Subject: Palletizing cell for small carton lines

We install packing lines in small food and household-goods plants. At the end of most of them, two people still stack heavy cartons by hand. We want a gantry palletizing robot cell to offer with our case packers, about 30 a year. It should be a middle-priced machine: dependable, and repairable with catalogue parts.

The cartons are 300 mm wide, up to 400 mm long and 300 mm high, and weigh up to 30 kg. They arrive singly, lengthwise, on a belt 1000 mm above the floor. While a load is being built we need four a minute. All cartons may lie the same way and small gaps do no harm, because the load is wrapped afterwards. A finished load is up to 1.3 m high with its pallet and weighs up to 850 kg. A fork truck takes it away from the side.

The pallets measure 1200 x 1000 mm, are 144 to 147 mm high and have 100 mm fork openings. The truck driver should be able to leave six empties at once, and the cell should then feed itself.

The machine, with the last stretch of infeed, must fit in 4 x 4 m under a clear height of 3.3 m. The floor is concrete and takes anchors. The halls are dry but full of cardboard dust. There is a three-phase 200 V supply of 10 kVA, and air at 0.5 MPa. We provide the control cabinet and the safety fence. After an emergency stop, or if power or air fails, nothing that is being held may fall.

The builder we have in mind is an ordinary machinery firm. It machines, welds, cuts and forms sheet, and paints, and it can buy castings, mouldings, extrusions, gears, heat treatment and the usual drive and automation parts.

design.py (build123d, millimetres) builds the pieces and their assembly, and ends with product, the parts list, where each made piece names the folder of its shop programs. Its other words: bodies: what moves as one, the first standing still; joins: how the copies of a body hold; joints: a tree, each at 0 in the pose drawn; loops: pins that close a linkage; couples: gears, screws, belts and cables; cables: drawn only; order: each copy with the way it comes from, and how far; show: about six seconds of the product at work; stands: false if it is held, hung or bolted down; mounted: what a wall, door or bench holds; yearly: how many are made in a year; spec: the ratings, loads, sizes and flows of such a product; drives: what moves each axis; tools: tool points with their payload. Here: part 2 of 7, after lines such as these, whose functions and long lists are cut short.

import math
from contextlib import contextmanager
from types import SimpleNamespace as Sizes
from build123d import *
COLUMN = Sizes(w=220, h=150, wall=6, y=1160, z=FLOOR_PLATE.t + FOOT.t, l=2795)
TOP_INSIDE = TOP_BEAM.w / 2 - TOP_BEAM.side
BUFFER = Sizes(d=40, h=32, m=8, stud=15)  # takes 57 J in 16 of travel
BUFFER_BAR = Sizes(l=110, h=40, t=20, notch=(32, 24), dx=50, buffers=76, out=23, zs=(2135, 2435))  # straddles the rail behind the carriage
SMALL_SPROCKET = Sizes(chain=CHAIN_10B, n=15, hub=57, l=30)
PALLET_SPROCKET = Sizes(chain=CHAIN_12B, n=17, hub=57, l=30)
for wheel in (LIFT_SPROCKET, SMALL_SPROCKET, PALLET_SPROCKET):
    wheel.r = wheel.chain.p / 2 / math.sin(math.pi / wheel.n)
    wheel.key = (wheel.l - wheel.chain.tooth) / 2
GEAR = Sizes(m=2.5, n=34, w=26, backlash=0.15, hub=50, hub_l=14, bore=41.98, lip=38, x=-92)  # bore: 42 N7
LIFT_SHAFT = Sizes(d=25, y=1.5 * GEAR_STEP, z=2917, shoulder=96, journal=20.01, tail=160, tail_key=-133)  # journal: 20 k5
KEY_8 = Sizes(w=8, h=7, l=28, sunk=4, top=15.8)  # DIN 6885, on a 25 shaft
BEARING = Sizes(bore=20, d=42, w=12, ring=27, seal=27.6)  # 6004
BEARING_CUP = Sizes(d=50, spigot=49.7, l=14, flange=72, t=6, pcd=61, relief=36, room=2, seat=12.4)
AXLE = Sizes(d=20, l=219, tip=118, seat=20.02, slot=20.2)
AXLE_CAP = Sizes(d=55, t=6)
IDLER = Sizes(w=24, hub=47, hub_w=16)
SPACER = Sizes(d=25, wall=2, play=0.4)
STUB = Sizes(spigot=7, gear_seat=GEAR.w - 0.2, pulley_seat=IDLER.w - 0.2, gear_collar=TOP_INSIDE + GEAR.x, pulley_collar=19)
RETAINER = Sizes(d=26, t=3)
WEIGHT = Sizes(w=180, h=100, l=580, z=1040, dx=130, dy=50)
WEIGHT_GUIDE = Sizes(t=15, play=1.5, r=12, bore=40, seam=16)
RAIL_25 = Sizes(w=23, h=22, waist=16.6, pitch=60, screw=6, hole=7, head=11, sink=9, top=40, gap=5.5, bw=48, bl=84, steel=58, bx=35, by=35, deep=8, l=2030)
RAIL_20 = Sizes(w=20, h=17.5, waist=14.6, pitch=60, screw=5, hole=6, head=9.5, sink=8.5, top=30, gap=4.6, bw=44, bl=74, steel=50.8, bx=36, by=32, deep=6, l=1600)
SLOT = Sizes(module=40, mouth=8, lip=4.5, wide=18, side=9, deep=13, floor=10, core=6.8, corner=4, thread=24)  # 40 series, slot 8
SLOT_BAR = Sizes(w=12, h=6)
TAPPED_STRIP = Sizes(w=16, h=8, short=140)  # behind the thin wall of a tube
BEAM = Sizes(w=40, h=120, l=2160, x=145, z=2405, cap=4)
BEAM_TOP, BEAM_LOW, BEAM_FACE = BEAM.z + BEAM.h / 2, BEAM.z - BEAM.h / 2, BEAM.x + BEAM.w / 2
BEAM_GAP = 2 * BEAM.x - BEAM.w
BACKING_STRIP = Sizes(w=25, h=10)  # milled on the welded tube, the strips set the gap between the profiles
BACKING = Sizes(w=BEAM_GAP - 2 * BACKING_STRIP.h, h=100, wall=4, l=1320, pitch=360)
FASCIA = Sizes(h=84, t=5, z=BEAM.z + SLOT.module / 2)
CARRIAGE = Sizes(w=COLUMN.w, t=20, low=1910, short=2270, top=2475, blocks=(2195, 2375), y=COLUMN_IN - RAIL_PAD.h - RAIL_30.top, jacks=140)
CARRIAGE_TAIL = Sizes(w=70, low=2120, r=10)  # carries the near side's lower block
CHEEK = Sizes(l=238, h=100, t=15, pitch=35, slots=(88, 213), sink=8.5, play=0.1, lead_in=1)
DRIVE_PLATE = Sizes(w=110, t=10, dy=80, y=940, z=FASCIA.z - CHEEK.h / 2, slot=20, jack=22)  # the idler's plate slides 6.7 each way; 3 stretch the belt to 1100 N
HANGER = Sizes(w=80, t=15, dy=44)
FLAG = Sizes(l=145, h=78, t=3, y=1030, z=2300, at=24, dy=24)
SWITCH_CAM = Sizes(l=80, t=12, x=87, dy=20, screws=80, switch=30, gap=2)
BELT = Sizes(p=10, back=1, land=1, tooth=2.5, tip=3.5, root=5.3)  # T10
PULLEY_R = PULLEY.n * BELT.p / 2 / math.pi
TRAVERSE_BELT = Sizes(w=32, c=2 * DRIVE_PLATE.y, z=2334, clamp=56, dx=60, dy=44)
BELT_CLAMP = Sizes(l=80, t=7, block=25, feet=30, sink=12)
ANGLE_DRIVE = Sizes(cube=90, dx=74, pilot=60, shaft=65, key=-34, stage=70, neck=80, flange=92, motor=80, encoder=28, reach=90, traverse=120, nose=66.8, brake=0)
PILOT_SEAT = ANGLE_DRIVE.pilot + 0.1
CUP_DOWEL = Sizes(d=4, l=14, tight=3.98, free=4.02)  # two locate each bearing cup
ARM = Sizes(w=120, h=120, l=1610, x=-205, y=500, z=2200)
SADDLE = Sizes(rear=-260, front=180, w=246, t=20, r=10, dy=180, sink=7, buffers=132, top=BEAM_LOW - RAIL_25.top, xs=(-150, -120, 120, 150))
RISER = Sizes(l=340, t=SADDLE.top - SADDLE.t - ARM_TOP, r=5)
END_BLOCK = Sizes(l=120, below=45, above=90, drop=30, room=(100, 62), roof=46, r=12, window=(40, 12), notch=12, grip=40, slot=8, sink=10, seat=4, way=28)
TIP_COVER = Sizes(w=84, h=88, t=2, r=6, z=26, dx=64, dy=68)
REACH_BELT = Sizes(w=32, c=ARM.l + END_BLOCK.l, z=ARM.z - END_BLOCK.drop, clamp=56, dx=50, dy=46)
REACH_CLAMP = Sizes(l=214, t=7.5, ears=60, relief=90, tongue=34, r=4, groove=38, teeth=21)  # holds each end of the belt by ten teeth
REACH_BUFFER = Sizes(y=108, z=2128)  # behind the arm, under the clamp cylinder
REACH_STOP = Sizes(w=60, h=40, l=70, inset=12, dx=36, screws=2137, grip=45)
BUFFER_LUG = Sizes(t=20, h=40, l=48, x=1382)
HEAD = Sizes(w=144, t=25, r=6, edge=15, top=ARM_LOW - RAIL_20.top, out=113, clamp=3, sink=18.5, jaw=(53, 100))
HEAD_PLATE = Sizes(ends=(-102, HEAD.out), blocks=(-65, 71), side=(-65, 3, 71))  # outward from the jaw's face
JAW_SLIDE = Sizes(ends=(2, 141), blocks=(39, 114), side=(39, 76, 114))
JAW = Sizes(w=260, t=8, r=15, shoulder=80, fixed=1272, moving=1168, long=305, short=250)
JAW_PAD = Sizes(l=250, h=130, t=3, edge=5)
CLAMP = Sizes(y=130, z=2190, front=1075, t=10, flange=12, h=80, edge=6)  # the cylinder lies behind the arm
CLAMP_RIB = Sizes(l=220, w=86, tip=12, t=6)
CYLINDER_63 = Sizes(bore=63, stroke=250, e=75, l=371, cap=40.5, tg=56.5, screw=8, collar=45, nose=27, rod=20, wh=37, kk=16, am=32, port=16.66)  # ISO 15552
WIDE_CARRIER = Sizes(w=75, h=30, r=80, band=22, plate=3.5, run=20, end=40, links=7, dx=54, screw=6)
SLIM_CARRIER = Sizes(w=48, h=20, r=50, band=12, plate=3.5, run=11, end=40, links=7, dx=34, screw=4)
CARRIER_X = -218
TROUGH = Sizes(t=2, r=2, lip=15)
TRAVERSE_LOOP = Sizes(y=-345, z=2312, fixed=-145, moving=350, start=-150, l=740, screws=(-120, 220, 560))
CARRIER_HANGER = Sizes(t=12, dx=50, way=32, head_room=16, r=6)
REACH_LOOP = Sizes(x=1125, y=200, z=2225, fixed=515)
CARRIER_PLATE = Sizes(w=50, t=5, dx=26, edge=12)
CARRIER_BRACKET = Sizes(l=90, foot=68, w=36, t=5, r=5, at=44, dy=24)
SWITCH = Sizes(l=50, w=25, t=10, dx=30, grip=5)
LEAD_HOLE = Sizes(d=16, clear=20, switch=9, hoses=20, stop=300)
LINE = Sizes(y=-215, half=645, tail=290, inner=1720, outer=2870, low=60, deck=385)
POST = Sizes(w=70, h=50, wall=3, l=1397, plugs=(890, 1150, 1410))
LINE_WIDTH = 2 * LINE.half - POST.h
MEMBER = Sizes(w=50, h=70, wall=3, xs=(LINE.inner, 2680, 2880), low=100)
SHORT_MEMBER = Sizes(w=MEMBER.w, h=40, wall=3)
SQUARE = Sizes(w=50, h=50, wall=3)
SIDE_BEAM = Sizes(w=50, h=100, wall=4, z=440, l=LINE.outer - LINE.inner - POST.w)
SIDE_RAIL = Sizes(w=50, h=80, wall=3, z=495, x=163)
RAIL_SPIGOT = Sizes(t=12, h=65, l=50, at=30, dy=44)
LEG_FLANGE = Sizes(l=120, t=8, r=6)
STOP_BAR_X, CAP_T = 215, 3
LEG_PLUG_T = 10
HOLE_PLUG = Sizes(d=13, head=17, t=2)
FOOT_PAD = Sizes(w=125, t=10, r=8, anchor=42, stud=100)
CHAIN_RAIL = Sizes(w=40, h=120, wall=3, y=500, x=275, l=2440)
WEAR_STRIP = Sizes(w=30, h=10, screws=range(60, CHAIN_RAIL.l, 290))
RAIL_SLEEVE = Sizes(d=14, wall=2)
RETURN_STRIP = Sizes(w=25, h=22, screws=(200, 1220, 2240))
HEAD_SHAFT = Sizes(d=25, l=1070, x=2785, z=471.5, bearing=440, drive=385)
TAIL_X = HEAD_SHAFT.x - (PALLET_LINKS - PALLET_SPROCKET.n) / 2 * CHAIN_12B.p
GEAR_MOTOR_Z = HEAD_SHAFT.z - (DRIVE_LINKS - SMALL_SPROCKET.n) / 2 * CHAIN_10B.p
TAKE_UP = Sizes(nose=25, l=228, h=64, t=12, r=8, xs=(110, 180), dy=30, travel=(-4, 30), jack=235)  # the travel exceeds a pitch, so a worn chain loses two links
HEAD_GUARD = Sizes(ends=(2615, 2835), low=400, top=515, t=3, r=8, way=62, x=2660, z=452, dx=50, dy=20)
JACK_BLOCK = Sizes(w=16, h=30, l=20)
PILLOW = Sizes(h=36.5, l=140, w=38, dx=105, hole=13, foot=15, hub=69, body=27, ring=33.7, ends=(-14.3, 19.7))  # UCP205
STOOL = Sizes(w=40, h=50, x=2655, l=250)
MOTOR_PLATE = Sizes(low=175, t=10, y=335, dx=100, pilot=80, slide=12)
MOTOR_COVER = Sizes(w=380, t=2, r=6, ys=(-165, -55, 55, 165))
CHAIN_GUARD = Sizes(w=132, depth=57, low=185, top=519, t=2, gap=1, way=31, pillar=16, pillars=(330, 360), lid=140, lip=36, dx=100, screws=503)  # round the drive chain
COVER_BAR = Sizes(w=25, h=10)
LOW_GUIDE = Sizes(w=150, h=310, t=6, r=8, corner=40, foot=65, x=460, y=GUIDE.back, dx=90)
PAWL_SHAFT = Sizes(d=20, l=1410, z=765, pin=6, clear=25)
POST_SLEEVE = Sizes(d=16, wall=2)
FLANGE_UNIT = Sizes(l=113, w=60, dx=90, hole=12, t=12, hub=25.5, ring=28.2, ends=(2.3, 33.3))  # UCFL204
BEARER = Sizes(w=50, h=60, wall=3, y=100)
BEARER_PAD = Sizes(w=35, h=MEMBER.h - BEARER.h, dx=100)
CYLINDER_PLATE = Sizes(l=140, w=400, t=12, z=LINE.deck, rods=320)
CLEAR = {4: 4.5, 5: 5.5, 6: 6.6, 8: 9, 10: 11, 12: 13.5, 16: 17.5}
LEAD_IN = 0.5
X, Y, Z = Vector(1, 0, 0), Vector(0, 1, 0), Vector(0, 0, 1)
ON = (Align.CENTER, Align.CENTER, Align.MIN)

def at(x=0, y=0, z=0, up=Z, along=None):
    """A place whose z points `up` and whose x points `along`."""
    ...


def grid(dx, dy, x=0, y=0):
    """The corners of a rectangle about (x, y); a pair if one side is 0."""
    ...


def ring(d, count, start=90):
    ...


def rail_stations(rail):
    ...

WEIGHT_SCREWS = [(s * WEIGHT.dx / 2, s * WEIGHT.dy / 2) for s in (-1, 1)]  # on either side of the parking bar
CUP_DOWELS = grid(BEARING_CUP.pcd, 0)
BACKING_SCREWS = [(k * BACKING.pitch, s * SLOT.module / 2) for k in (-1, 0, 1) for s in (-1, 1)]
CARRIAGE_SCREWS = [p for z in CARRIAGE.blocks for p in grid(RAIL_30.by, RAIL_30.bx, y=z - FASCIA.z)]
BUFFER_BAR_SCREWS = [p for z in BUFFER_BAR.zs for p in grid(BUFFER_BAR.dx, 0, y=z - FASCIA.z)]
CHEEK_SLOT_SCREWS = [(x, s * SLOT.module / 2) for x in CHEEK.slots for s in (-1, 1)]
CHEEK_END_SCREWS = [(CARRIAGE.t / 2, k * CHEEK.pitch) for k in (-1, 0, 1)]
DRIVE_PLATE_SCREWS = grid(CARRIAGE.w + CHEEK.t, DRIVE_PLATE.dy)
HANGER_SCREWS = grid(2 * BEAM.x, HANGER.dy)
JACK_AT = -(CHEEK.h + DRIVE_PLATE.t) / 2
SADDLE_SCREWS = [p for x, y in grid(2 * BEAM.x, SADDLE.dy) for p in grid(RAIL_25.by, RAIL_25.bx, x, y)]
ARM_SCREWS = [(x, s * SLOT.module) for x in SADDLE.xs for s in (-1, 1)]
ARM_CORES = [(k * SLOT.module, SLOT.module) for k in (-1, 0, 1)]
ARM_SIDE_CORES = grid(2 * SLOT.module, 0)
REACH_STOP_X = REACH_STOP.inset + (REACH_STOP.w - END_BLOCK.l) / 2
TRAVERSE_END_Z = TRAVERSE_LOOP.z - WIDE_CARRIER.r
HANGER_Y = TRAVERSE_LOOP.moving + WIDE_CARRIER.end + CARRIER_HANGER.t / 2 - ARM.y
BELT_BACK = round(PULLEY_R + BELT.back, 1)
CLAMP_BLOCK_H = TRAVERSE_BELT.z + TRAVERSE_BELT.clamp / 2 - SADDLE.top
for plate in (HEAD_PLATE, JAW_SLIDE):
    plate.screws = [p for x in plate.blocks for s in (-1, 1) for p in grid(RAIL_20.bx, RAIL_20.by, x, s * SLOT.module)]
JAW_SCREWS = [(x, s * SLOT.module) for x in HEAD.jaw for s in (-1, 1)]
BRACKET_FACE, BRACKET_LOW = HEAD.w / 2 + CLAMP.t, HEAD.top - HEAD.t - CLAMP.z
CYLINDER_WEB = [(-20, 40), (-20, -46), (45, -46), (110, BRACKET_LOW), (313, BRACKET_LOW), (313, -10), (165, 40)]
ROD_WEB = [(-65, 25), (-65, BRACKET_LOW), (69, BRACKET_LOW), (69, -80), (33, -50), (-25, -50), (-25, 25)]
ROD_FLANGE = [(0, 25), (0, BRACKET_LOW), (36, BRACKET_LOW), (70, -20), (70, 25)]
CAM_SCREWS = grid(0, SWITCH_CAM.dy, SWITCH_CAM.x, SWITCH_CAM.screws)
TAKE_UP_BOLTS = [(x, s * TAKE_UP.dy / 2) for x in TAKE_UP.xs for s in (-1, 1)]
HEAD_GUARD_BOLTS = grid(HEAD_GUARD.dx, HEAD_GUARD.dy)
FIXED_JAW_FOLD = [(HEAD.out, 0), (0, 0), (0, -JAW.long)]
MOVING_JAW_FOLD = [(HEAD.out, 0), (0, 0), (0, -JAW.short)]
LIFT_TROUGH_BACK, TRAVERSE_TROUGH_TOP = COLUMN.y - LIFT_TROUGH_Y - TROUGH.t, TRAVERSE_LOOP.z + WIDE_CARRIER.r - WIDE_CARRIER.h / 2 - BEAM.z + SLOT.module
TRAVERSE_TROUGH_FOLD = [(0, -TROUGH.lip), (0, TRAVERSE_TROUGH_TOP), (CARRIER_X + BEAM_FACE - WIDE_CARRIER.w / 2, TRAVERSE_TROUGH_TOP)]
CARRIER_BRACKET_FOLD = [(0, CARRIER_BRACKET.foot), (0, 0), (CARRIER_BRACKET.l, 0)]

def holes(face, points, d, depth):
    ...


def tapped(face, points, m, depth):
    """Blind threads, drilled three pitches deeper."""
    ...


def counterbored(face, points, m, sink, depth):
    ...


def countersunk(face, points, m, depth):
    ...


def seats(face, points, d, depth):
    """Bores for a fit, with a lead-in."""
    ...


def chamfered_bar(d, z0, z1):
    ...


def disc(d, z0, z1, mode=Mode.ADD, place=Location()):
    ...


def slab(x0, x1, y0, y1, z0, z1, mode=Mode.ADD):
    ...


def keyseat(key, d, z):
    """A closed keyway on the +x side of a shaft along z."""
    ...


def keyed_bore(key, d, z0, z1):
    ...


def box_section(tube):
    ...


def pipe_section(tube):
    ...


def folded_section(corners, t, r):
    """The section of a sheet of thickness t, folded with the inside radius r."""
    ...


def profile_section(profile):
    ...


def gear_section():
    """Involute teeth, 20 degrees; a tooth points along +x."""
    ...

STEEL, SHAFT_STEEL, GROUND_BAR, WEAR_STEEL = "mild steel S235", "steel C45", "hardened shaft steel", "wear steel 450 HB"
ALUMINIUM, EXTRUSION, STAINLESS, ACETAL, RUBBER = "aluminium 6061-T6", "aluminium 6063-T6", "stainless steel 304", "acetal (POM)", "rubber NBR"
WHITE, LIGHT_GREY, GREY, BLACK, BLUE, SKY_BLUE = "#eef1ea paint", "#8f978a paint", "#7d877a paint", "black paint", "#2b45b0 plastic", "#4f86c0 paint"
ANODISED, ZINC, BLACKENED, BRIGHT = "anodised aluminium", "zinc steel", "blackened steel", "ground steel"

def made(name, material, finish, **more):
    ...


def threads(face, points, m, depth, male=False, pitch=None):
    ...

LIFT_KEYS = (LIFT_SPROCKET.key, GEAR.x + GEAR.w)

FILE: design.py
def make_counter_shaft():
    with BuildPart() as shaft:
        Cylinder(LIFT_SHAFT.journal / 2, 2 * (LIFT_SHAFT.shoulder + BEARING.w))
        chamfer(shaft.edges().filter_by(GeomType.CIRCLE), LEAD_IN)
        Cylinder(LIFT_SHAFT.d / 2, 2 * LIFT_SHAFT.shoulder)
        for z in LIFT_KEYS:
            keyseat(KEY_8, LIFT_SHAFT.d, z)
    return shaft.part


made("Shaft gear", SHAFT_STEEL, BLACKENED)
def make_shaft_gear():
    with BuildPart() as gear:
        extrude(gear_section(), GEAR.w, dir=Z)
        disc(GEAR.hub, GEAR.w, GEAR.w + GEAR.hub_l)
        seats(at(z=GEAR.w + GEAR.hub_l), [(0, 0)], LIFT_SHAFT.d, GEAR.hub_l)
        keyed_bore(KEY_8, LIFT_SHAFT.d, 0, GEAR.w + GEAR.hub_l)
        holes(at(GEAR.hub / 2, 0, GEAR.w + GEAR.hub_l / 2, X), [(0, 0)], 6, GEAR.hub / 2)
    return gear.part


made("Idler gear", SHAFT_STEEL, BLACKENED)
def make_idler_gear():
    with BuildPart() as gear:
        extrude(gear_section(), GEAR.w, dir=Z)
        for side in (at(z=GEAR.w), at(up=-Z)):
            seats(side, [(0, 0)], GEAR.bore, BEARING.w)
        disc(GEAR.lip, 0, GEAR.w, Mode.SUBTRACT)
    return gear.part


made("Bearing shim", STEEL, ZINC)
def make_bearing_shim():
    with BuildPart() as shim:
        with BuildSketch():
            Circle(RETAINER.d / 2)
            Circle(BEARING.bore / 2 + 0.15, mode=Mode.SUBTRACT)
        extrude(amount=GEAR.w - 2 * BEARING.w)
    return shim.part


def stub_steps(collar, seat):
    """A stub axle: spigot, collar and the seat of two bearings, bored for its bolt."""
    chamfered_bar(BEARING.bore, -STUB.spigot, collar + seat)
    disc(BEARING.ring, 0, collar)
    disc(CLEAR[10], -STUB.spigot, collar + seat, Mode.SUBTRACT)


made("Gear stub", SHAFT_STEEL, BLACKENED)
def make_gear_stub():
    with BuildPart() as stub:
        stub_steps(STUB.gear_collar, STUB.gear_seat)
    return stub.part


made("Pulley stub", SHAFT_STEEL, BLACKENED)
def make_pulley_stub():
    with BuildPart() as stub:
        stub_steps(STUB.pulley_collar, STUB.pulley_seat)
    return stub.part


made("Retainer", STEEL, ZINC)
def make_retainer():
    with BuildPart() as washer:
        with BuildSketch():
            Circle(RETAINER.d / 2)
            Circle(CLEAR[10] / 2, mode=Mode.SUBTRACT)
        extrude(amount=RETAINER.t)
    return washer.part


made("Bearing cup", ALUMINIUM, ANODISED)
def make_bearing_cup():
    cup_end = -BEARING_CUP.l
    with BuildPart() as cup:
        disc(BEARING_CUP.spigot, cup_end, 0)
        disc(BEARING_CUP.flange, 0, BEARING_CUP.t)
        disc(BEARING.d, cup_end, cup_end + BEARING_CUP.seat, Mode.SUBTRACT)
        disc(BEARING_CUP.relief, cup_end, cup_end + BEARING.w + BEARING_CUP.room, Mode.SUBTRACT)
        rims = cup.edges().filter_by(GeomType.CIRCLE).group_by(Axis.Z)
        chamfer(rims[0] + rims[-1], LEAD_IN)
        holes(at(z=BEARING_CUP.t), ring(BEARING_CUP.pcd, 3), CLEAR[5], BEARING_CUP.t)
        holes(at(z=BEARING_CUP.t), CUP_DOWELS, CUP_DOWEL.free, BEARING_CUP.t)
    return cup.part


made("Idler axle", GROUND_BAR, BRIGHT)
def make_idler_axle():
    with BuildPart() as axle:
        chamfered_bar(AXLE.d, -AXLE.l / 2, AXLE.l / 2)
        for s in (-1, 1):
            tapped(at(z=s * AXLE.l / 2, up=Z * s), [(0, 0)], 8, 16)
    return axle.part


made("Axle cap", STEEL, ZINC)
def make_axle_cap():
    with BuildPart() as cap:
        with BuildSketch():
            Circle(AXLE_CAP.d / 2)
            Circle(CLEAR[8] / 2, mode=Mode.SUBTRACT)
        extrude(amount=AXLE_CAP.t)
    return cap.part


made("Idler spacer", STEEL, ZINC)
def make_idler_spacer():
    with BuildPart() as spacer:
        extrude(pipe_section(SPACER), TOP_INSIDE - IDLER.w / 2)
    return spacer.part


made("Counterweight", STEEL, GREY, threads=threads(at(z=WEIGHT.l), [(0, 0)], 12, 30))
def make_counterweight():
    with BuildPart() as weight:
        Box(WEIGHT.w, WEIGHT.h, WEIGHT.l, align=ON)
        tapped(at(z=WEIGHT.l), [(0, 0)], 12, 30)
        for end in (at(z=WEIGHT.l), at(up=-Z)):
            tapped(end, WEIGHT_SCREWS, 8, 16)
    return weight.part


made("Weight guide", ACETAL, "white plastic")
def make_weight_guide():
    inset = 2 * (COLUMN.wall + WEIGHT_GUIDE.play)
    with BuildPart() as guide:
        with BuildSketch():
            RectangleRounded(COLUMN.w - inset, COLUMN.h - inset, WEIGHT_GUIDE.r)
            Circle(WEIGHT_GUIDE.bore / 2, mode=Mode.SUBTRACT)
            with Locations(grid(COLUMN.w - inset, 0) + grid(0, COLUMN.h - inset)):  # room for the tube's seam
                Circle(WEIGHT_GUIDE.seam / 2, mode=Mode.SUBTRACT)
        extrude(amount=WEIGHT_GUIDE.t)
        holes(at(z=WEIGHT_GUIDE.t), WEIGHT_SCREWS, CLEAR[8], WEIGHT_GUIDE.t)
    return guide.part


# ================================================================ cross beam
def carriage_body(low):
    slab(-CARRIAGE.w / 2, CARRIAGE.w / 2, low - FASCIA.z, CARRIAGE.top - FASCIA.z, 0, CARRIAGE.t)
    holes(at(z=CARRIAGE.t), CARRIAGE_SCREWS + BUFFER_BAR_SCREWS, CLEAR[8], CARRIAGE.t)
    for s in (-1, 1):
        tapped(at(s * CARRIAGE.w / 2, 0, CARRIAGE.t / 2, X * s), [(y, 0) for _, y in CHEEK_END_SCREWS], 8, 21)


made("Far carriage", ALUMINIUM, LIGHT_GREY)
def make_far_carriage():
    with BuildPart() as plate:
        carriage_body(CARRIAGE.low)
    return plate.part


TAIL_CUTS = grid(CARRIAGE_TAIL.w + CARRIAGE.w / 2, 0, y=CARRIAGE.short - CARRIAGE.w / 2 - FASCIA.z)

made("Near carriage", ALUMINIUM, LIGHT_GREY)
def make_near_carriage():
    with BuildPart() as plate:
        carriage_body(CARRIAGE_TAIL.low)
        with BuildSketch():
            with Locations(TAIL_CUTS):
                RectangleRounded(CARRIAGE.w / 2, CARRIAGE.w, CARRIAGE_TAIL.r)
        extrude(amount=CARRIAGE.t, mode=Mode.SUBTRACT)
        holes(at(z=CARRIAGE.t), grid(CARRIAGE.jacks, 0, y=JACK_AT), CLEAR[5], CARRIAGE.t)
    return plate.part


made("Buffer bar", STEEL, ZINC)
def make_buffer_bar():
    """y runs from the carriage's back toward the column, and the buffers stand on top."""
    b = BUFFER_BAR
    with BuildPart() as bar:
        with BuildSketch():
            Rectangle(b.l, b.h, align=(Align.CENTER, Align.MIN))
            with Locations((0, b.h)):
                Rectangle(b.notch[0], 2 * b.notch[1], mode=Mode.SUBTRACT)
        extrude(amount=b.t / 2, both=True)
        holes(at(z=b.t / 2), grid(b.buffers, 0, y=b.out), BUFFER.m, b.t)
        tapped(at(up=-Y), grid(b.dx, 0), 8, 18)
    return bar.part


made("Beam cheek", ALUMINIUM, ANODISED)
def make_beam_cheek():
    with BuildPart() as cheek:
        slab(0, CHEEK.l, -CHEEK.h / 2, CHEEK.h / 2, 0, CHEEK.t - CHEEK.play)
        chamfer(cheek.edges().filter_by(Axis.X).group_by(Axis.Z)[-1], CHEEK.lead_in)
        holes(at(z=CHEEK.t), CHEEK_SLOT_SCREWS, CLEAR[8], CHEEK.t)
        counterbored(at(z=CHEEK.t), CHEEK_END_SCREWS, 8, CHEEK.sink, CHEEK.t)
        for s in (-1, 1):
            tapped(at(CARRIAGE.y - DRIVE_PLATE.y, s * CHEEK.h / 2, CHEEK.t / 2, Y * s), grid(DRIVE_PLATE.dy, 0), 6, 17)
    return cheek.part


made("Beam profile", EXTRUSION, ANODISED)
def make_beam_profile():
    with BuildPart() as profile:
        extrude(profile_section(BEAM), BEAM.l / 2, both=True)
        holes(at(BEAM.w / 2, FASCIA.z - BEAM.z, 0, X, Z), BACKING_SCREWS, CLEAR[8], BEAM.w)
    return profile.part


made("Backing tube", STEEL, GREY)
def make_backing_tube():
    with BuildPart() as tube:
        extrude(box_section(BACKING), BACKING.l / 2, both=True)
        for s in (-1, 1):
            holes(at(s * BACKING.w / 2, FASCIA.z - BEAM_TOP + BACKING.h / 2, 0, X * s, Z), BACKING_SCREWS, CLEAR[8], BACKING.wall)
    return tube.part


made("Backing strip", STEEL, GREY)
def make_backing_strip():
    with BuildPart() as strip:
        Box(BACKING_STRIP.w, BACKING_STRIP.h, BACKING.l)
        holes(at(y=BACKING_STRIP.h / 2, up=Y), [(0, k * BACKING.pitch) for k in (-1, 0, 1)], 8, BACKING_STRIP.h)
    return strip.part


made("Fascia", STEEL, WHITE)
def make_fascia():
    with BuildPart() as plate:
        Box(BACKING.l, FASCIA.h, FASCIA.t, align=ON)
        holes(at(z=FASCIA.t), BACKING_SCREWS, CLEAR[8], FASCIA.t)
    return plate.part


made("Traverse slot bar", STEEL, BRIGHT)
def make_traverse_slot_bar():
    with BuildPart() as bar:
        Box(SLOT_BAR.w, SLOT_BAR.h, RAIL_25.l)
        holes(at(y=-SLOT_BAR.h / 2, up=-Y), [(0, s) for s in rail_stations(RAIL_25)], RAIL_25.screw, SLOT_BAR.h)
    return bar.part


made("Chain hanger", STEEL, WHITE, threads=threads(at(z=HANGER.t), [(0, 0)], 12, HANGER.t))
def make_chain_hanger():
    with BuildPart() as plate:
        Box(2 * BEAM_FACE, HANGER.w, HANGER.t, align=ON)
        holes(at(z=HANGER.t), HANGER_SCREWS, CLEAR[8], HANGER.t)
        holes(at(z=HANGER.t), [(0, 0)], 12, HANGER.t)
    return plate.part


made("Drive plate", ALUMINIUM, ANODISED)
def make_drive_plate():
    with BuildPart() as plate:
        Box(BEAM_GAP - 2, DRIVE_PLATE.w, DRIVE_PLATE.t, align=ON)
        holes(at(z=DRIVE_PLATE.t), DRIVE_PLATE_SCREWS, CLEAR[6], DRIVE_PLATE.t)
        holes(at(z=DRIVE_PLATE.t), grid(ANGLE_DRIVE.dx, ANGLE_DRIVE.dx), 6, DRIVE_PLATE.t)
        holes(at(z=DRIVE_PLATE.t), grid(0, SWITCH.dx, SWITCH_CAM.x, -SWITCH_CAM.switch), 4, DRIVE_PLATE.t)
        seats(at(z=DRIVE_PLATE.t), [(0, 0)], PILOT_SEAT, DRIVE_PLATE.t)
    return plate.part


made("Tension plate", ALUMINIUM, ANODISED)
def make_tension_plate():
    with BuildPart() as plate:
        with BuildSketch():
            Rectangle(BEAM_GAP - 2, DRIVE_PLATE.w)
            with Locations(DRIVE_PLATE_SCREWS):
                SlotOverall(DRIVE_PLATE.slot, CLEAR[6], rotation=90, mode=Mode.SUBTRACT)
        extrude(amount=DRIVE_PLATE.t)
        holes(at(z=DRIVE_PLATE.t), grid(0, SWITCH.dx, -SWITCH_CAM.x, SWITCH_CAM.switch), 4, DRIVE_PLATE.t)
        seats(at(z=DRIVE_PLATE.t), [(0, 0)], AXLE.seat, DRIVE_PLATE.t)
        tapped(at(0, -DRIVE_PLATE.w / 2, DRIVE_PLATE.t / 2, -Y), grid(CARRIAGE.jacks, 0), 5, DRIVE_PLATE.jack)
    return plate.part


made("Switch flag", STEEL, ZINC)
def make_switch_flag():
    with BuildPart() as flag:
        slab(0, FLAG.l, 0, FLAG.h, 0, FLAG.t)
        holes(at(z=FLAG.t), grid(FLAG.dy, 0, FLAG.at, BEAM.z - SLOT.module - FLAG.z), CLEAR[6], FLAG.t)
    return flag.part


made("Carrier bracket", STEEL, ZINC)
def make_carrier_bracket():
    with BuildPart() as bracket:
        extrude(folded_section(CARRIER_BRACKET_FOLD, CARRIER_BRACKET.t, CARRIER_BRACKET.r), CARRIER_BRACKET.w / 2, both=True)
        holes(at(up=-X), grid(CARRIER_BRACKET.dy, 0, CARRIER_BRACKET.at), CLEAR[6], CARRIER_BRACKET.t)
        holes(at(up=-Y), grid(WIDE_CARRIER.dx, 0, -CARRIER_X - BEAM_FACE), CLEAR[WIDE_CARRIER.screw], CARRIER_BRACKET.t)
    return bracket.part


made("Traverse trough", STEEL, GREY)
def make_traverse_trough():
    """Carries the fixed end link and the leads, from the lowest slot in the beam's rear face."""
    c, middle = WIDE_CARRIER, TRAVERSE_LOOP.start + TRAVERSE_LOOP.l / 2
    with BuildPart() as trough:
        extrude(folded_section(TRAVERSE_TROUGH_FOLD, TROUGH.t, TROUGH.r), TRAVERSE_LOOP.l / 2, both=True)
        holes(at(up=X), [(0, middle - y) for y in TRAVERSE_LOOP.screws], CLEAR[6], TROUGH.t)
        holes(at(CARRIER_X + BEAM_FACE, TRAVERSE_TROUGH_TOP, middle - TRAVERSE_LOOP.fixed - c.end / 2, Y), grid(c.dx, 0), CLEAR[c.screw], TROUGH.t)
    return trough.part


# ================================================================ arm and head
made("Saddle", ALUMINIUM, ANODISED)
def make_saddle():
    face = at(z=SADDLE.t)
    with BuildPart() as saddle:
        with BuildSketch():
            with Locations(((SADDLE.front + SADDLE.rear) / 2, 0)):
                RectangleRounded(SADDLE.front - SADDLE.rear, SADDLE.w, SADDLE.r)
        extrude(amount=SADDLE.t)
        counterbored(at(up=-Z), SADDLE_SCREWS, 6, SADDLE.sink, SADDLE.t)
        holes(face, ARM_SCREWS, CLEAR[8], SADDLE.t)
        holes(face, [(s * x, s * y) for x, y in CAM_SCREWS for s in (-1, 1)], CLEAR[6], SADDLE.t)
        holes(face, grid(0, BELT_CLAMP.feet, BELT_BACK + BELT_CLAMP.block / 2), 8, SADDLE.t)
        holes(face, grid(CARRIER_HANGER.dx, 0, CARRIER_X, HANGER_Y), CLEAR[6], SADDLE.t)
        for s in (-1, 1):
            tapped(at(0, s * SADDLE.w / 2, SADDLE.t / 2, Y * s), grid(SADDLE.buffers, 0), BUFFER.m, BUFFER.stud + 3)
    return saddle.part


made("Carrier hanger", STEEL, ZINC)
def make_carrier_hanger():
    """Hangs under the saddle; the end link and its leads lie on the origin."""
    c, h, top = WIDE_CARRIER, CARRIER_HANGER, SADDLE.top - SADDLE.t - TRAVERSE_END_Z
    with BuildPart() as hanger:
        with BuildSketch():
            with Locations((0, (top - c.h / 2) / 2)):
                Rectangle(c.w, top + c.h / 2)
            with Locations((0, h.head_room - c.h)):
                RectangleRounded(h.way, 2 * c.h, h.r, mode=Mode.SUBTRACT)
        extrude(amount=h.t)
        holes(at(z=h.t), grid(c.dx, 0), CLEAR[c.screw], h.t)
        tapped(at(0, top, h.t / 2, Y), grid(h.dx, 0), 6, 12)
    return hanger.part


made("Switch cam", STEEL, ZINC)
def make_switch_cam():
    cam = SWITCH_CAM
    with BuildPart() as block:
        Box(cam.t, cam.l, DRIVE_PLATE.z - DRIVE_PLATE.t - SWITCH.t - cam.gap - SADDLE.top, align=ON)
        tapped(at(y=cam.screws - (SADDLE.w - cam.l) / 2, up=-Z), grid(0, cam.dy), 6, 12)
    return block.part


made("Carrier plate", STEEL, ZINC)
def make_carrier_plate():
    p = CARRIER_PLATE
    with BuildPart() as plate:
        slab(-p.w / 2, p.w / 2, SLOT.module - p.edge, REACH_LOOP.y + SLIM_CARRIER.dx / 2 + p.edge, 0, p.t)
        fillet(plate.edges().filter_by(Axis.Z), p.t)
        holes(at(z=p.t), grid(p.dx, 0, y=SLOT.module), CLEAR[6], p.t)
        holes(at(z=p.t), grid(0, SLIM_CARRIER.dx, y=REACH_LOOP.y), SLIM_CARRIER.screw, p.t)
    return plate.part


made("Riser", ALUMINIUM, ANODISED)
def make_riser():
    with BuildPart() as riser:
        with BuildSketch():
            RectangleRounded(RISER.l, ARM.w, RISER.r)
        extrude(amount=RISER.t)
        holes(at(z=RISER.t), ARM_SCREWS, CLEAR[8], RISER.t)
    return riser.part


made("Traverse clamp block", ALUMINIUM, ANODISED)
def make_traverse_clamp_block():
    low = SADDLE.top - TRAVERSE_BELT.z
    with BuildPart() as block:
        slab(-BELT_CLAMP.l / 2, BELT_CLAMP.l / 2, low, low + CLAMP_BLOCK_H, 0, BELT_CLAMP.block)
        holes(at(z=BELT_CLAMP.block), grid(TRAVERSE_BELT.dx, TRAVERSE_BELT.dy), CLEAR[5], BELT_CLAMP.block)
        counterbored(at(0, low + CLAMP_BLOCK_H, BELT_CLAMP.block / 2, Y), grid(BELT_CLAMP.feet, 0), 8, BELT_CLAMP.sink, CLAMP_BLOCK_H)
    return block.part


def reach_clamp_body(z0, z1, hole):
    """Two ears for the screws, and two tongues that lie between the rail blocks."""
    c = REACH_CLAMP
    slab(-c.l / 2, c.l / 2, -REACH_BELT.clamp / 2, REACH_BELT.clamp / 2, z0, z1)
    with BuildSketch(Plane.XY.offset(z0), mode=Mode.PRIVATE) as reliefs:
        with Locations(grid(c.ears + c.relief, c.tongue + 4 * c.r)):
            RectangleRounded(c.relief, 4 * c.r, c.r)
    extrude(reliefs.sketch, z1 - z0, mode=Mode.SUBTRACT)
    holes(at(z=z1), grid(REACH_BELT.dx, REACH_BELT.dy), hole, z1 - z0)


made("Reach clamp block", ALUMINIUM, ANODISED)
def make_reach_clamp_block():
    with BuildPart() as block:
        reach_clamp_body(0, REACH_BELT.z - BELT_BACK - HEAD.top, CLEAR[5])
    return block.part


CLAMP_GROOVES = [((k - REACH_CLAMP.teeth // 2) * BELT.p, 0) for k in range(REACH_CLAMP.teeth)]

made("Reach belt clamp", SHAFT_STEEL, BLACKENED)
def make_reach_belt_clamp():
    with BuildPart() as plate:
        reach_clamp_body(-REACH_CLAMP.t, 0, 5)
        with BuildSketch():
            with Locations(CLAMP_GROOVES):  # for T10 teeth
                RectangleRounded(BELT.root, REACH_CLAMP.groove, REACH_CLAMP.r / 2)
        extrude(amount=-BELT.tooth, mode=Mode.SUBTRACT)
    return plate.part


made("Arm profile", EXTRUSION, ANODISED)
def make_arm_profile():
    with BuildPart() as profile:
        extrude(profile_section(ARM), ARM.l / 2, both=True)
        for s in (-1, 1):
            holes(at(0, 0, s * ARM.l / 2, Z * s, X * s), ARM_CORES + ARM_SIDE_CORES, 8, SLOT.thread)
    return profile.part


made("Reach slot bar", STEEL, BRIGHT)
def make_reach_slot_bar():
    with BuildPart() as bar:
        Box(SLOT_BAR.w, SLOT_BAR.h, RAIL_20.l)
        holes(at(y=-SLOT_BAR.h / 2, up=-Y), [(0, s) for s in rail_stations(RAIL_20)], RAIL_20.screw, SLOT_BAR.h)
    return bar.part


def end_block_body(side):
    """A pulley's housing, open below. The pulley turns about y, the profile lies toward -x, and the stop sits on the given side."""
    b = END_BLOCK
    slab(-b.l / 2, b.l / 2, -ARM.w / 2, ARM.w / 2, -b.below, b.above)
    with BuildSketch(Plane.XY.offset(-b.below), mode=Mode.PRIVATE) as room:
        RectangleRounded(*b.room, b.r)
    extrude(room.sketch, b.below + b.roof, mode=Mode.SUBTRACT)
    with BuildSketch(Plane(at(0, 0, round(PULLEY_R), X)), mode=Mode.PRIVATE) as window:
        SlotOverall(*b.window)
    extrude(window.sketch, -b.l / 2, mode=Mode.SUBTRACT)
    slab(-b.l / 2, 0, -b.window[0] / 2, b.window[0] / 2, -b.below, b.notch - b.below, Mode.SUBTRACT)
    counterbored(at(b.l / 2, 0, b.drop, X), ARM_CORES, 8, b.l - b.grip, b.l)
    counterbored(at(b.l / 2, 0, b.drop, X), ARM_SIDE_CORES, 8, b.sink, b.l)
    tapped(at(REACH_STOP_X, side * ARM.w / 2, REACH_STOP.screws - REACH_BELT.z, Y * side), grid(REACH_STOP.dx, 0), 8, 22)


made("Root block", ALUMINIUM, ANODISED)
def make_root_block():
    face = at(y=ARM.w / 2, up=Y)
    with BuildPart() as block:
        end_block_body(-1)
        holes(face, [(0, 0)], END_BLOCK.way, ARM.w / 2)
        seats(face, [(0, 0)], PILOT_SEAT, END_BLOCK.seat)
        tapped(face, grid(ANGLE_DRIVE.dx, ANGLE_DRIVE.dx), 6, 13)
    return block.part


JACK_DY = (ARM.w + END_BLOCK.room[1]) / 2

made("Tip block", ALUMINIUM, ANODISED)
def make_tip_block():
    with BuildPart() as block:
        end_block_body(1)
        with BuildSketch(Plane.XZ):
            SlotCenterToCenter(END_BLOCK.slot, AXLE.slot)
        extrude(amount=ARM.w / 2, both=True, mode=Mode.SUBTRACT)
        counterbored(at(END_BLOCK.l / 2, up=X), grid(JACK_DY, 0), 6, END_BLOCK.sink, END_BLOCK.l / 2)
        for s in (-1, 1):
            tapped(at(0, s * ARM.w / 2, TIP_COVER.z, Y * s), grid(TIP_COVER.dx, TIP_COVER.dy), 5, 8)
    return block.part


made("Tip cover", STEEL, ZINC)
def make_tip_cover():
    with BuildPart() as cover:
        with BuildSketch():
            RectangleRounded(TIP_COVER.w, TIP_COVER.h, TIP_COVER.r)
        extrude(amount=TIP_COVER.t)
        holes(at(z=TIP_COVER.t), grid(TIP_COVER.dx, TIP_COVER.dy), CLEAR[5], TIP_COVER.t)
    return cover.part


made("Reach stop", ALUMINIUM, ANODISED)
def make_reach_stop():
    """Stands out along z from an end block's side."""
    with BuildPart() as stop:
        Box(REACH_STOP.w, REACH_STOP.h, REACH_STOP.l, align=ON)
        counterbored(at(z=REACH_STOP.l), grid(REACH_STOP.dx, 0, y=REACH_STOP.screws - REACH_BUFFER.z), 8, REACH_STOP.l - REACH_STOP.grip, REACH_STOP.l)
    return stop.part


made("Tip axle", SHAFT_STEEL, BLACKENED)
def make_tip_axle():
    with BuildPart() as axle:
        chamfered_bar(AXLE.d, -AXLE.tip / 2, AXLE.tip / 2)
        holes(at(AXLE.d / 2, up=X), grid(0, JACK_DY), 6, AXLE.d)
    return axle.part


made("Tip spacer", STEEL, ZINC)
def make_tip_spacer():
    with BuildPart() as spacer:
        extrude(pipe_section(SPACER), (END_BLOCK.room[1] - IDLER.w) / 2)
    return spacer.part


def jaw_plate_body(plate, side):
    """A plate under four rail blocks. x runs outward from the jaw's face; the bracket sits on the given side."""
    with BuildSketch(mode=Mode.PRIVATE) as outline:
        with Locations((sum(plate.ends) / 2, 0)):
            RectangleRounded(plate.ends[1] - plate.ends[0], HEAD.w, HEAD.r)
    extrude(outline.sketch, HEAD.t)
    counterbored(at(up=-Z), plate.screws, 5, HEAD.sink, HEAD.t)
    holes(at(z=HEAD.t), JAW_SCREWS, 8, HEAD.t)
    tapped(at(0, side * HEAD.w / 2, HEAD.edge, Y * side), [(x, 0) for x in plate.side], 10, 18)


made("Head plate", ALUMINIUM, ANODISED)
def make_head_plate():
    with BuildPart() as plate:
        jaw_plate_body(HEAD_PLATE, 1)
        counterbored(at(up=-Z), grid(REACH_BELT.dx, REACH_BELT.dy, HEAD.clamp), 5, HEAD.sink, HEAD.t)
    return plate.part


made("Jaw slide", ALUMINIUM, ANODISED)
def make_jaw_slide():
    with BuildPart() as plate:
        jaw_plate_body(JAW_SLIDE, -1)
    return plate.part


def jaw_body(fold):
    """A blade whose foot is cut back to the width of its plate."""
    extrude(folded_section(fold, JAW.t, JAW.r), JAW.w / 2, both=True)
    for s in (-1, 1):
        slab(JAW.shoulder, HEAD.out, -JAW.t, 0, s * HEAD.w / 2, s * JAW.w / 2, Mode.SUBTRACT)
    fillet(edges().filter_by(Axis.X).group_by(Axis.Y)[0], JAW.t)
    holes(at(up=Y), JAW_SCREWS, CLEAR[8], JAW.t)


made("Fixed jaw", STAINLESS, "stainless steel")
def make_fixed_jaw():
    with BuildPart() as jaw:
        jaw_body(FIXED_JAW_FOLD)
    return jaw.part


made("Moving jaw", STAINLESS, "stainless steel")
def make_moving_jaw():
    with BuildPart() as jaw:
        jaw_body(MOVING_JAW_FOLD)
    return jaw.part


made("Jaw pad", RUBBER, "#6f7a5e rubber")
def make_jaw_pad():
    with BuildPart() as pad:
        with BuildSketch():
            RectangleRounded(JAW_PAD.l, JAW_PAD.h, JAW_PAD.edge)
        extrude(amount=JAW_PAD.t)
    return pad.part


def bracket_plate(corners, t, r=0):
    with BuildSketch(mode=Mode.PRIVATE) as outline:
        Polygon(*corners, align=None)
        if r:
            fillet(outline.vertices(), r)
    extrude(outline.sketch, t, dir=Z)


made("Cylinder web", STEEL, LIGHT_GREY)
def make_cylinder_web():
    with BuildPart() as web:
        bracket_plate(CYLINDER_WEB, CLAMP.t, CLAMP.edge)
        holes(at(JAW.fixed - CLAMP.front, BRACKET_LOW + HEAD.edge, CLAMP.t), [(x, 0) for x in HEAD_PLATE.side], CLEAR[10], CLAMP.t)
    return web.part


made("Buffer lug", STEEL, LIGHT_GREY)
def make_buffer_lug():
    """Stands out along z from the cylinder's web."""
    with BuildPart() as lug:
        Box(BUFFER_LUG.t, BUFFER_LUG.h, BUFFER_LUG.l, align=ON)
        holes(at(BUFFER_LUG.t / 2, up=X), [(0, REACH_BUFFER.y - BRACKET_FACE)], BUFFER.m, BUFFER_LUG.t)
    return lug.part


made("Cylinder flange", STEEL, LIGHT_GREY)
def make_cylinder_flange():
    cylinder, carrier = at(CLAMP.y, 0, CLAMP.flange), at(REACH_LOOP.y, REACH_LOOP.z - SLIM_CARRIER.r - CLAMP.z, CLAMP.flange)
    with BuildPart() as flange:
        slab(BRACKET_FACE, REACH_LOOP.y + SLIM_CARRIER.w / 2 + CLAMP.edge, -CLAMP.h / 2, CLAMP.h / 2, 0, CLAMP.flange)
        fillet(flange.edges().filter_by(Axis.Z).group_by(Axis.X)[-1], CLAMP.edge)
        holes(cylinder, [(0, 0)], CYLINDER_63.collar + 0.5, CLAMP.flange)
        holes(cylinder, grid(CYLINDER_63.tg, CYLINDER_63.tg), CLEAR[8], CLAMP.flange)
        holes(carrier, grid(SLIM_CARRIER.dx, 0), CLEAR[4], CLAMP.flange)
        holes(carrier, [(0, 0)], LEAD_HOLE.hoses, CLAMP.flange)
    return flange.part


made("Cylinder rib", STEEL, LIGHT_GREY)
def make_cylinder_rib():
    with BuildPart() as rib:
        bracket_plate([(0, 0), (CLAMP_RIB.l, 0), (CLAMP_RIB.l, CLAMP_RIB.tip), (CLAMP.flange, CLAMP_RIB.w), (0, CLAMP_RIB.w)], CLAMP_RIB.t)
    return rib.part


made("Rod web", STEEL, LIGHT_GREY)

def make_rod_web():
    with BuildPart() as web:
        bracket_plate(ROD_WEB, CLAMP.t, CLAMP.edge)
        holes(at(JAW.moving - CLAMP.front, BRACKET_LOW + HEAD.edge, CLAMP.t), [(-x, 0) for x in JAW_SLIDE.side], CLEAR[10], CLAMP.t)
    return web.part


made("Rod flange", STEEL, LIGHT_GREY)
def make_rod_flange():
    with BuildPart() as flange:
        bracket_plate(ROD_FLANGE, CLAMP.flange)
        holes(at(z=CLAMP.flange), [(CLAMP.y - BRACKET_FACE, 0)], CLEAR[CYLINDER_63.kk], CLAMP.flange)
        holes(at(z=CLAMP.flange), [(REACH_BUFFER.y - BRACKET_FACE, REACH_BUFFER.z - CLAMP.z)], BUFFER.m, CLAMP.flange)
    return flange.part


# ================================================================ pallet frame
def post_holes():
    face = at(0, -POST.h / 2, PAWL_SHAFT.z - LINE.low, -Y)
    holes(face, [(0, 0)], PAWL_SHAFT.clear, POST.h)
    holes(face, grid(0, FLANGE_UNIT.dx), POST_SLEEVE.d, POST.h)


made("Post sleeve", STEEL, WHITE)
def make_post_sleeve():
    with BuildPart() as sleeve:
        extrude(pipe_section(POST_SLEEVE), POST.h / 2, both=True)
    return sleeve.part


made("Post", STEEL, WHITE)
def make_post():
    with BuildPart() as post:
        extrude(box_section(POST), POST.l)
        post_holes()
    return post.part


made("Corner post", STEEL, WHITE)
def make_corner_post():
    with BuildPart() as post:
        extrude(box_section(POST), POST.l)
        post_holes()
        holes(at(0, -POST.h / 2, -LINE.low, -Y), [(0, z) for z in POST.plugs], HOLE_PLUG.d, POST.wall)
    return post.part


made("Tail leg", STEEL, WHITE)
def make_tail_leg():
    with BuildPart() as leg:
        extrude(box_section(POST), SIDE_RAIL.z - SIDE_RAIL.h / 2 - LEG_FLANGE.t - LINE.low)
    return leg.part


made("Leg flange", STEEL, WHITE)
def make_leg_flange():
    with BuildPart() as flange:
        with BuildSketch():
            RectangleRounded(LEG_FLANGE.l, POST.h, LEG_FLANGE.r)
        extrude(amount=LEG_FLANGE.t)
        holes(at(z=LEG_FLANGE.t), grid(LOW_GUIDE.dx, 0), CLEAR[8], LEG_FLANGE.t)
    return flange.part


made("Cross member", STEEL, WHITE)
def make_cross_member():
    with BuildPart() as member:
        extrude(box_section(MEMBER), LINE_WIDTH)
    return member.part


made("Short member", STEEL, WHITE)
def make_short_member():
    with BuildPart() as member:
        extrude(box_section(SHORT_MEMBER), CHAIN_RAIL.y + CHAIN_RAIL.w / 2, both=True)
    return member.part


made("Rail tie", STEEL, WHITE)
def make_rail_tie():
    with BuildPart() as tie:
        extrude(box_section(SQUARE), CHAIN_RAIL.y - CHAIN_RAIL.w / 2, both=True)
    return tie.part


made("Rail stub", STEEL, WHITE)
def make_rail_stub():
    with BuildPart() as stub:
        extrude(box_section(SQUARE), (LINE_WIDTH - CHAIN_RAIL.w) / 2 - CHAIN_RAIL.y)
    return stub.part


made("Bearer", STEEL, WHITE)
def make_bearer():
    with BuildPart() as bearer:
        extrude(box_section(BEARER), MEMBER.xs[1] - MEMBER.xs[0] - MEMBER.w)
    return bearer.part


made("Bearer pad", STEEL, WHITE)
def make_bearer_pad():
    with BuildPart() as pad:
        Box(BEARER_PAD.w, BEARER_PAD.h, CYLINDER_PLATE.l)
        holes(at(y=BEARER_PAD.h / 2, up=Y), grid(0, BEARER_PAD.dx), 8, BEARER_PAD.h)
    return pad.part


made("Side beam", STEEL, WHITE)
def make_side_beam():
    with BuildPart() as beam:
        extrude(box_section(SIDE_BEAM), SIDE_BEAM.l / 2, both=True)
        holes(at(y=SIDE_BEAM.h / 2, up=Y), [p for s in (-1, 1) for p in grid(0, LOW_GUIDE.dx, y=s * LOW_GUIDE.x)], CLEAR[8], SIDE_BEAM.wall)
    return beam.part


made("Side beam strip", STEEL, WHITE)
def make_side_beam_strip():
    """z runs in from the beam's end."""
    with BuildPart() as strip:
        Box(TAPPED_STRIP.w, TAPPED_STRIP.h, TAPPED_STRIP.short, align=ON)
        holes(at(y=-TAPPED_STRIP.h / 2, up=-Y), grid(0, LOW_GUIDE.dx, y=SIDE_BEAM.l / 2 - LOW_GUIDE.x), 8, TAPPED_STRIP.h)
    return strip.part


made("Side rail", STEEL, WHITE)
def make_side_rail():
    length = LINE.inner - POST.w / 2 - SIDE_RAIL.x
    with BuildPart() as rail:
        extrude(box_section(SIDE_RAIL), length)
        holes(at(-SIDE_RAIL.w / 2, 0, length - RAIL_SPIGOT.at, -X), grid(RAIL_SPIGOT.dy, 0), CLEAR[8], SIDE_RAIL.wall)
        holes(at(0, -SIDE_RAIL.h / 2, LINE.tail - SIDE_RAIL.x, -Y), grid(0, LOW_GUIDE.dx), CLEAR[8], SIDE_RAIL.wall)
    return rail.part


made("Rail spigot", STEEL, WHITE)
def make_rail_spigot():
    """Stands out along z from the post, inside the side rail."""
    with BuildPart() as spigot:
        Box(RAIL_SPIGOT.t, RAIL_SPIGOT.h, RAIL_SPIGOT.l, align=ON)
        holes(at(RAIL_SPIGOT.t / 2, 0, RAIL_SPIGOT.at, X), grid(RAIL_SPIGOT.dy, 0), 8, RAIL_SPIGOT.t)
    return spigot.part


made("Side fence", STEEL, WHITE)
def make_side_fence():
    with BuildPart() as fence:
        extrude(box_section(SQUARE), LINE.inner - POST.w / 2 - STOP_BAR_X - SQUARE.w / 2)
    return fence.part


made("Stop bar", STEEL, WHITE)
def make_stop_bar():
    with BuildPart() as bar:
        extrude(box_section(SQUARE), LINE.half + POST.h / 2 - CAP_T, both=True)
    return bar.part


made("Cross rail", STEEL, WHITE)
def make_cross_rail():
    with BuildPart() as rail:
        extrude(box_section(SQUARE), LINE_WIDTH)
    return rail.part


made("Back rail", STEEL, WHITE)
def make_back_rail():
    with BuildPart() as rail:
        extrude(box_section(SQUARE), SIDE_BEAM.l / 2, both=True)
    return rail.part


made("Post cap", STEEL, WHITE)
def make_post_cap():
    with BuildPart() as cap:
        with BuildSketch():
            RectangleRounded(POST.w, POST.h, 2 * POST.wall)
        extrude(amount=CAP_T)
    return cap.part


made("Rail cap", STEEL, WHITE)
def make_rail_cap():
    with BuildPart() as cap:
        with BuildSketch():
            RectangleRounded(SIDE_RAIL.w, SIDE_RAIL.h, 2 * SIDE_RAIL.wall)
        extrude(amount=CAP_T)
    return cap.part


made("Square cap", STEEL, WHITE)
def make_square_cap():
    with BuildPart() as cap:
        with BuildSketch():
            RectangleRounded(SQUARE.w, SQUARE.h, 2 * SQUARE.wall)
        extrude(amount=CAP_T)
    return cap.part


made("Leg plate", STEEL, WHITE)
def make_leg_plate():
    with BuildPart() as plate:
        with BuildSketch():
            RectangleRounded(POST.w, POST.h, 2 * POST.wall)
        extrude(amount=LEG_PLUG_T)
        holes(at(z=LEG_PLUG_T), [(0, 0)], 16, LEG_PLUG_T)
    return plate.part


made("Foot pad", STEEL, WHITE)
def make_foot_pad():
    with BuildPart() as pad:
        with BuildSketch():
            RectangleRounded(FOOT_PAD.w, FOOT_PAD.w, FOOT_PAD.r)
        extrude(amount=FOOT_PAD.t)
        holes(at(z=FOOT_PAD.t), [(0, 0)], 16, FOOT_PAD.t)
        holes(at(z=FOOT_PAD.t), [(FOOT_PAD.anchor, 0)], CLEAR[10], FOOT_PAD.t)
    return pad.part


# ================================================================ chain conveyor
made("Chain rail", STEEL, WHITE)
def make_chain_rail():
    with BuildPart() as rail:
        extrude(box_section(CHAIN_RAIL), CHAIN_RAIL.l)
        holes(at(0, CHAIN_RAIL.h / 2, 0, Y, Z), [(s, 0) for s in WEAR_STRIP.screws], CLEAR[5], CHAIN_RAIL.wall)
        holes(at(0, -CHAIN_RAIL.h / 2, 0, -Y, Z), [(s, 0) for s in RETURN_STRIP.screws], CLEAR[5], CHAIN_RAIL.wall)
        holes(at(CHAIN_RAIL.w / 2, HEAD_SHAFT.z - LINE.deck - CHAIN_RAIL.h / 2, TAIL_X - CHAIN_RAIL.x, X, Z), TAKE_UP_BOLTS, RAIL_SLEEVE.d, CHAIN_RAIL.w)
        holes(at(CHAIN_RAIL.w / 2, HEAD_GUARD.z - LINE.deck - CHAIN_RAIL.h / 2, HEAD_GUARD.x - CHAIN_RAIL.x, X, Z), HEAD_GUARD_BOLTS, RAIL_SLEEVE.d, CHAIN_RAIL.w)
    return rail.part


made("Rail sleeve", STEEL, WHITE)
def make_rail_sleeve():
    with BuildPart() as sleeve:
        extrude(pipe_section(RAIL_SLEEVE), CHAIN_RAIL.w / 2, both=True)
    return sleeve.part


made("Rail strip", STEEL, WHITE)
def make_rail_strip():
    with BuildPart() as strip:
        Box(SLOT_BAR.w, SLOT_BAR.h, CHAIN_RAIL.l, align=ON)
        holes(at(y=-SLOT_BAR.h / 2, up=-Y), [(0, s) for s in WEAR_STRIP.screws], 5, SLOT_BAR.h)
    return strip.part


made("Wear strip", ACETAL, "black plastic")
def make_wear_strip():
    with BuildPart() as strip:
        Box(WEAR_STRIP.w, WEAR_STRIP.h, CHAIN_RAIL.l, align=ON)
        countersunk(at(0, WEAR_STRIP.h / 2, 0, Y, Z), [(s, 0) for s in WEAR_STRIP.screws], 5, WEAR_STRIP.h)
    return strip.part


made("Return strip", ACETAL, "black plastic")
def make_return_strip():
    with BuildPart() as strip:
        Box(RETURN_STRIP.w, RETURN_STRIP.h, CHAIN_RAIL.l, align=ON)
        tapped(at(0, -RETURN_STRIP.h / 2, 0, -Y, Z), [(s, 0) for s in RETURN_STRIP.screws], 5, 15)
    return strip.part


made("Take-up plate", STEEL, WHITE)
def make_take_up_plate():
    with BuildPart() as plate:
        with BuildSketch():
            with Locations(((TAKE_UP.l - TAKE_UP.nose) / 2, 0)):
                RectangleRounded(TAKE_UP.l + TAKE_UP.nose, TAKE_UP.h, TAKE_UP.r)
            Circle(CLEAR[8] / 2, mode=Mode.SUBTRACT)
            with Locations([(x + sum(TAKE_UP.travel) / 2, y) for x, y in TAKE_UP_BOLTS]):
                SlotCenterToCenter(TAKE_UP.travel[1] - TAKE_UP.travel[0], CLEAR[8], mode=Mode.SUBTRACT)
        extrude(amount=TAKE_UP.t)
    return plate.part


made("Head guard", STEEL, WHITE)
def make_head_guard():
    """Covers the side of a head sprocket, whose shaft lies on the origin."""
    g = HEAD_GUARD
    with BuildPart() as guard:
        slab(*[x - HEAD_SHAFT.x for x in g.ends], g.low - HEAD_SHAFT.z, g.top - HEAD_SHAFT.z, 0, g.t)
        fillet(guard.edges().filter_by(Axis.Z), g.r)
        with BuildSketch():
            with Locations((g.way / 2, 0)):
                SlotCenterToCenter(g.way, g.way)
        extrude(amount=g.t, mode=Mode.SUBTRACT)
        holes(at(g.x - HEAD_SHAFT.x, g.z - HEAD_SHAFT.z, g.t), HEAD_GUARD_BOLTS, CLEAR[6], g.t)
    return guard.part


made("Jack block", STEEL, WHITE)
def make_jack_block():
    with BuildPart() as block:
        Box(JACK_BLOCK.w, JACK_BLOCK.h, JACK_BLOCK.l, align=ON)
        holes(at(z=JACK_BLOCK.l), [(0, 0)], 8, JACK_BLOCK.l)
    return block.part


made("Tail axle", SHAFT_STEEL, BLACKENED)
def make_tail_axle():
    with BuildPart() as axle:
        chamfered_bar(AXLE.d, -CHAIN_RAIL.w / 2, CHAIN_RAIL.w / 2)
        Hole(CLEAR[8] / 2)
    return axle.part


made("Tail spacer", STEEL, ZINC)
def make_tail_spacer():
    with BuildPart() as spacer:
        extrude(pipe_section(SPACER), (CHAIN_RAIL.w - IDLER.w) / 2)
    return spacer.part


HEAD_KEYS = (-CHAIN_RAIL.y - PALLET_SPROCKET.key, HEAD_SHAFT.drive - SMALL_SPROCKET.key, CHAIN_RAIL.y + PALLET_SPROCKET.key)

made("Head shaft", SHAFT_STEEL, BRIGHT)
def make_head_shaft():
    with BuildPart() as shaft:
        chamfered_bar(HEAD_SHAFT.d, -HEAD_SHAFT.l / 2, HEAD_SHAFT.l / 2)
        for z in HEAD_KEYS:
            keyseat(KEY_8, HEAD_SHAFT.d, z)
    return shaft.part


made("Bearing stool", STEEL, WHITE)
def make_bearing_stool():
    with BuildPart() as stool:
        Box(STOOL.w, STOOL.h, STOOL.l, align=ON)
        tapped(at(0, STOOL.h / 2, HEAD_SHAFT.x - STOOL.x, Y), grid(0, PILLOW.dx), 10, 22)
    return stool.part


made("Motor plate", STEEL, WHITE)
def make_motor_plate():
    left, right = MEMBER.xs[1] + MEMBER.w / 2 - HEAD_SHAFT.x, MEMBER.xs[2] - MEMBER.w / 2 - HEAD_SHAFT.x
    with BuildPart() as plate:
        slab(left, right, MOTOR_PLATE.low - GEAR_MOTOR_Z, LINE.deck - MOTOR_PLATE.t - GEAR_MOTOR_Z, 0, MOTOR_PLATE.t)
        # Its upper part is the back of the drive chain's guard, open above for the head shaft.
        g, top = CHAIN_GUARD, CHAIN_GUARD.top - GEAR_MOTOR_Z
        slab(-g.lid / 2, g.lid / 2, LINE.deck - MOTOR_PLATE.t - GEAR_MOTOR_Z, top, 0, MOTOR_PLATE.t)
        slab(-g.way / 2, g.way / 2, HEAD_SHAFT.z - g.way / 2 - GEAR_MOTOR_Z, top, 0, MOTOR_PLATE.t, Mode.SUBTRACT)
        holes(at(z=MOTOR_PLATE.t), grid(g.dx, 0, y=g.screws - GEAR_MOTOR_Z), 6, MOTOR_PLATE.t)
        with BuildSketch():  # the motor slides down to tighten its chain
            SlotCenterToCenter(MOTOR_PLATE.slide, MOTOR_PLATE.pilot + 2, rotation=90)
            with Locations(grid(MOTOR_PLATE.dx, MOTOR_PLATE.dx)):
                SlotCenterToCenter(MOTOR_PLATE.slide, CLEAR[10], rotation=90)
        extrude(amount=MOTOR_PLATE.t, mode=Mode.SUBTRACT)
    return plate.part


made("Guard pillar", STEEL, WHITE)
def make_guard_pillar():
    length = CHAIN_GUARD.depth - CHAIN_GUARD.t
    with BuildPart() as pillar:
        Cylinder(CHAIN_GUARD.pillar / 2, length, align=ON)
        tapped(at(z=length), [(0, 0)], 6, 12)
    return pillar.part


made("Chain guard", STEEL, WHITE)
def make_chain_guard():
    """A folded sheet with its floor welded in. y runs out from the motor plate, and z up from the floor."""
    g = CHAIN_GUARD
    high = g.top - g.low
    with BuildPart() as guard:
        with BuildSketch():
            RectangleRounded(g.w, 2 * g.depth, 2 * g.t)
        extrude(amount=high)
        with BuildSketch(Plane.XY.offset(g.t)):
            RectangleRounded(g.w - 2 * g.t, 2 * (g.depth - g.t), g.t)
        extrude(amount=high, mode=Mode.SUBTRACT)
        slab(-g.w, g.w, -2 * g.depth, g.gap, -g.t, high + g.t, Mode.SUBTRACT)
        slab(-g.way / 2, g.way / 2, g.depth - 2 * g.t, g.depth + g.t, HEAD_SHAFT.z - g.way / 2 - g.low, high + g.t, Mode.SUBTRACT)
        holes(at(0, g.depth, -g.low, Y, -X), [(0, z) for z in g.pillars], CLEAR[6], g.t)
    return guard.part


GUARD_LID_HALF = (MOTOR_PLATE.t + CHAIN_GUARD.depth + CHAIN_GUARD.gap) / 2 + CHAIN_GUARD.t
GUARD_LID_Z = CHAIN_GUARD.top + 2 * CHAIN_GUARD.t

made("Guard lid", STEEL, WHITE)
def make_guard_lid():
    """Its lips reach down to the head shaft, behind the motor plate and in front of the guard."""
    g, half = CHAIN_GUARD, GUARD_LID_HALF
    with BuildPart() as lid:
        extrude(folded_section([(half, -g.lip), (half, 0), (-half, 0), (-half, -g.lip)], g.t, g.t), g.lid / 2, both=True)
        holes(at(-half, g.screws - GUARD_LID_Z, 0, -X, Z), grid(g.dx, 0), CLEAR[6], g.t)
    return lid.part


made("Cover bar", STEEL, WHITE)
def make_cover_bar():
    with BuildPart() as bar:
        Box(COVER_BAR.w, COVER_BAR.h, MOTOR_COVER.w)
        holes(at(y=COVER_BAR.h / 2, up=Y), [(0, y) for y in MOTOR_COVER.ys], 6, COVER_BAR.h)
    return bar.part


MOTOR_COVER_SCREWS = [(x - HEAD_SHAFT.x, y) for x in MEMBER.xs[1:] for y in MOTOR_COVER.ys]
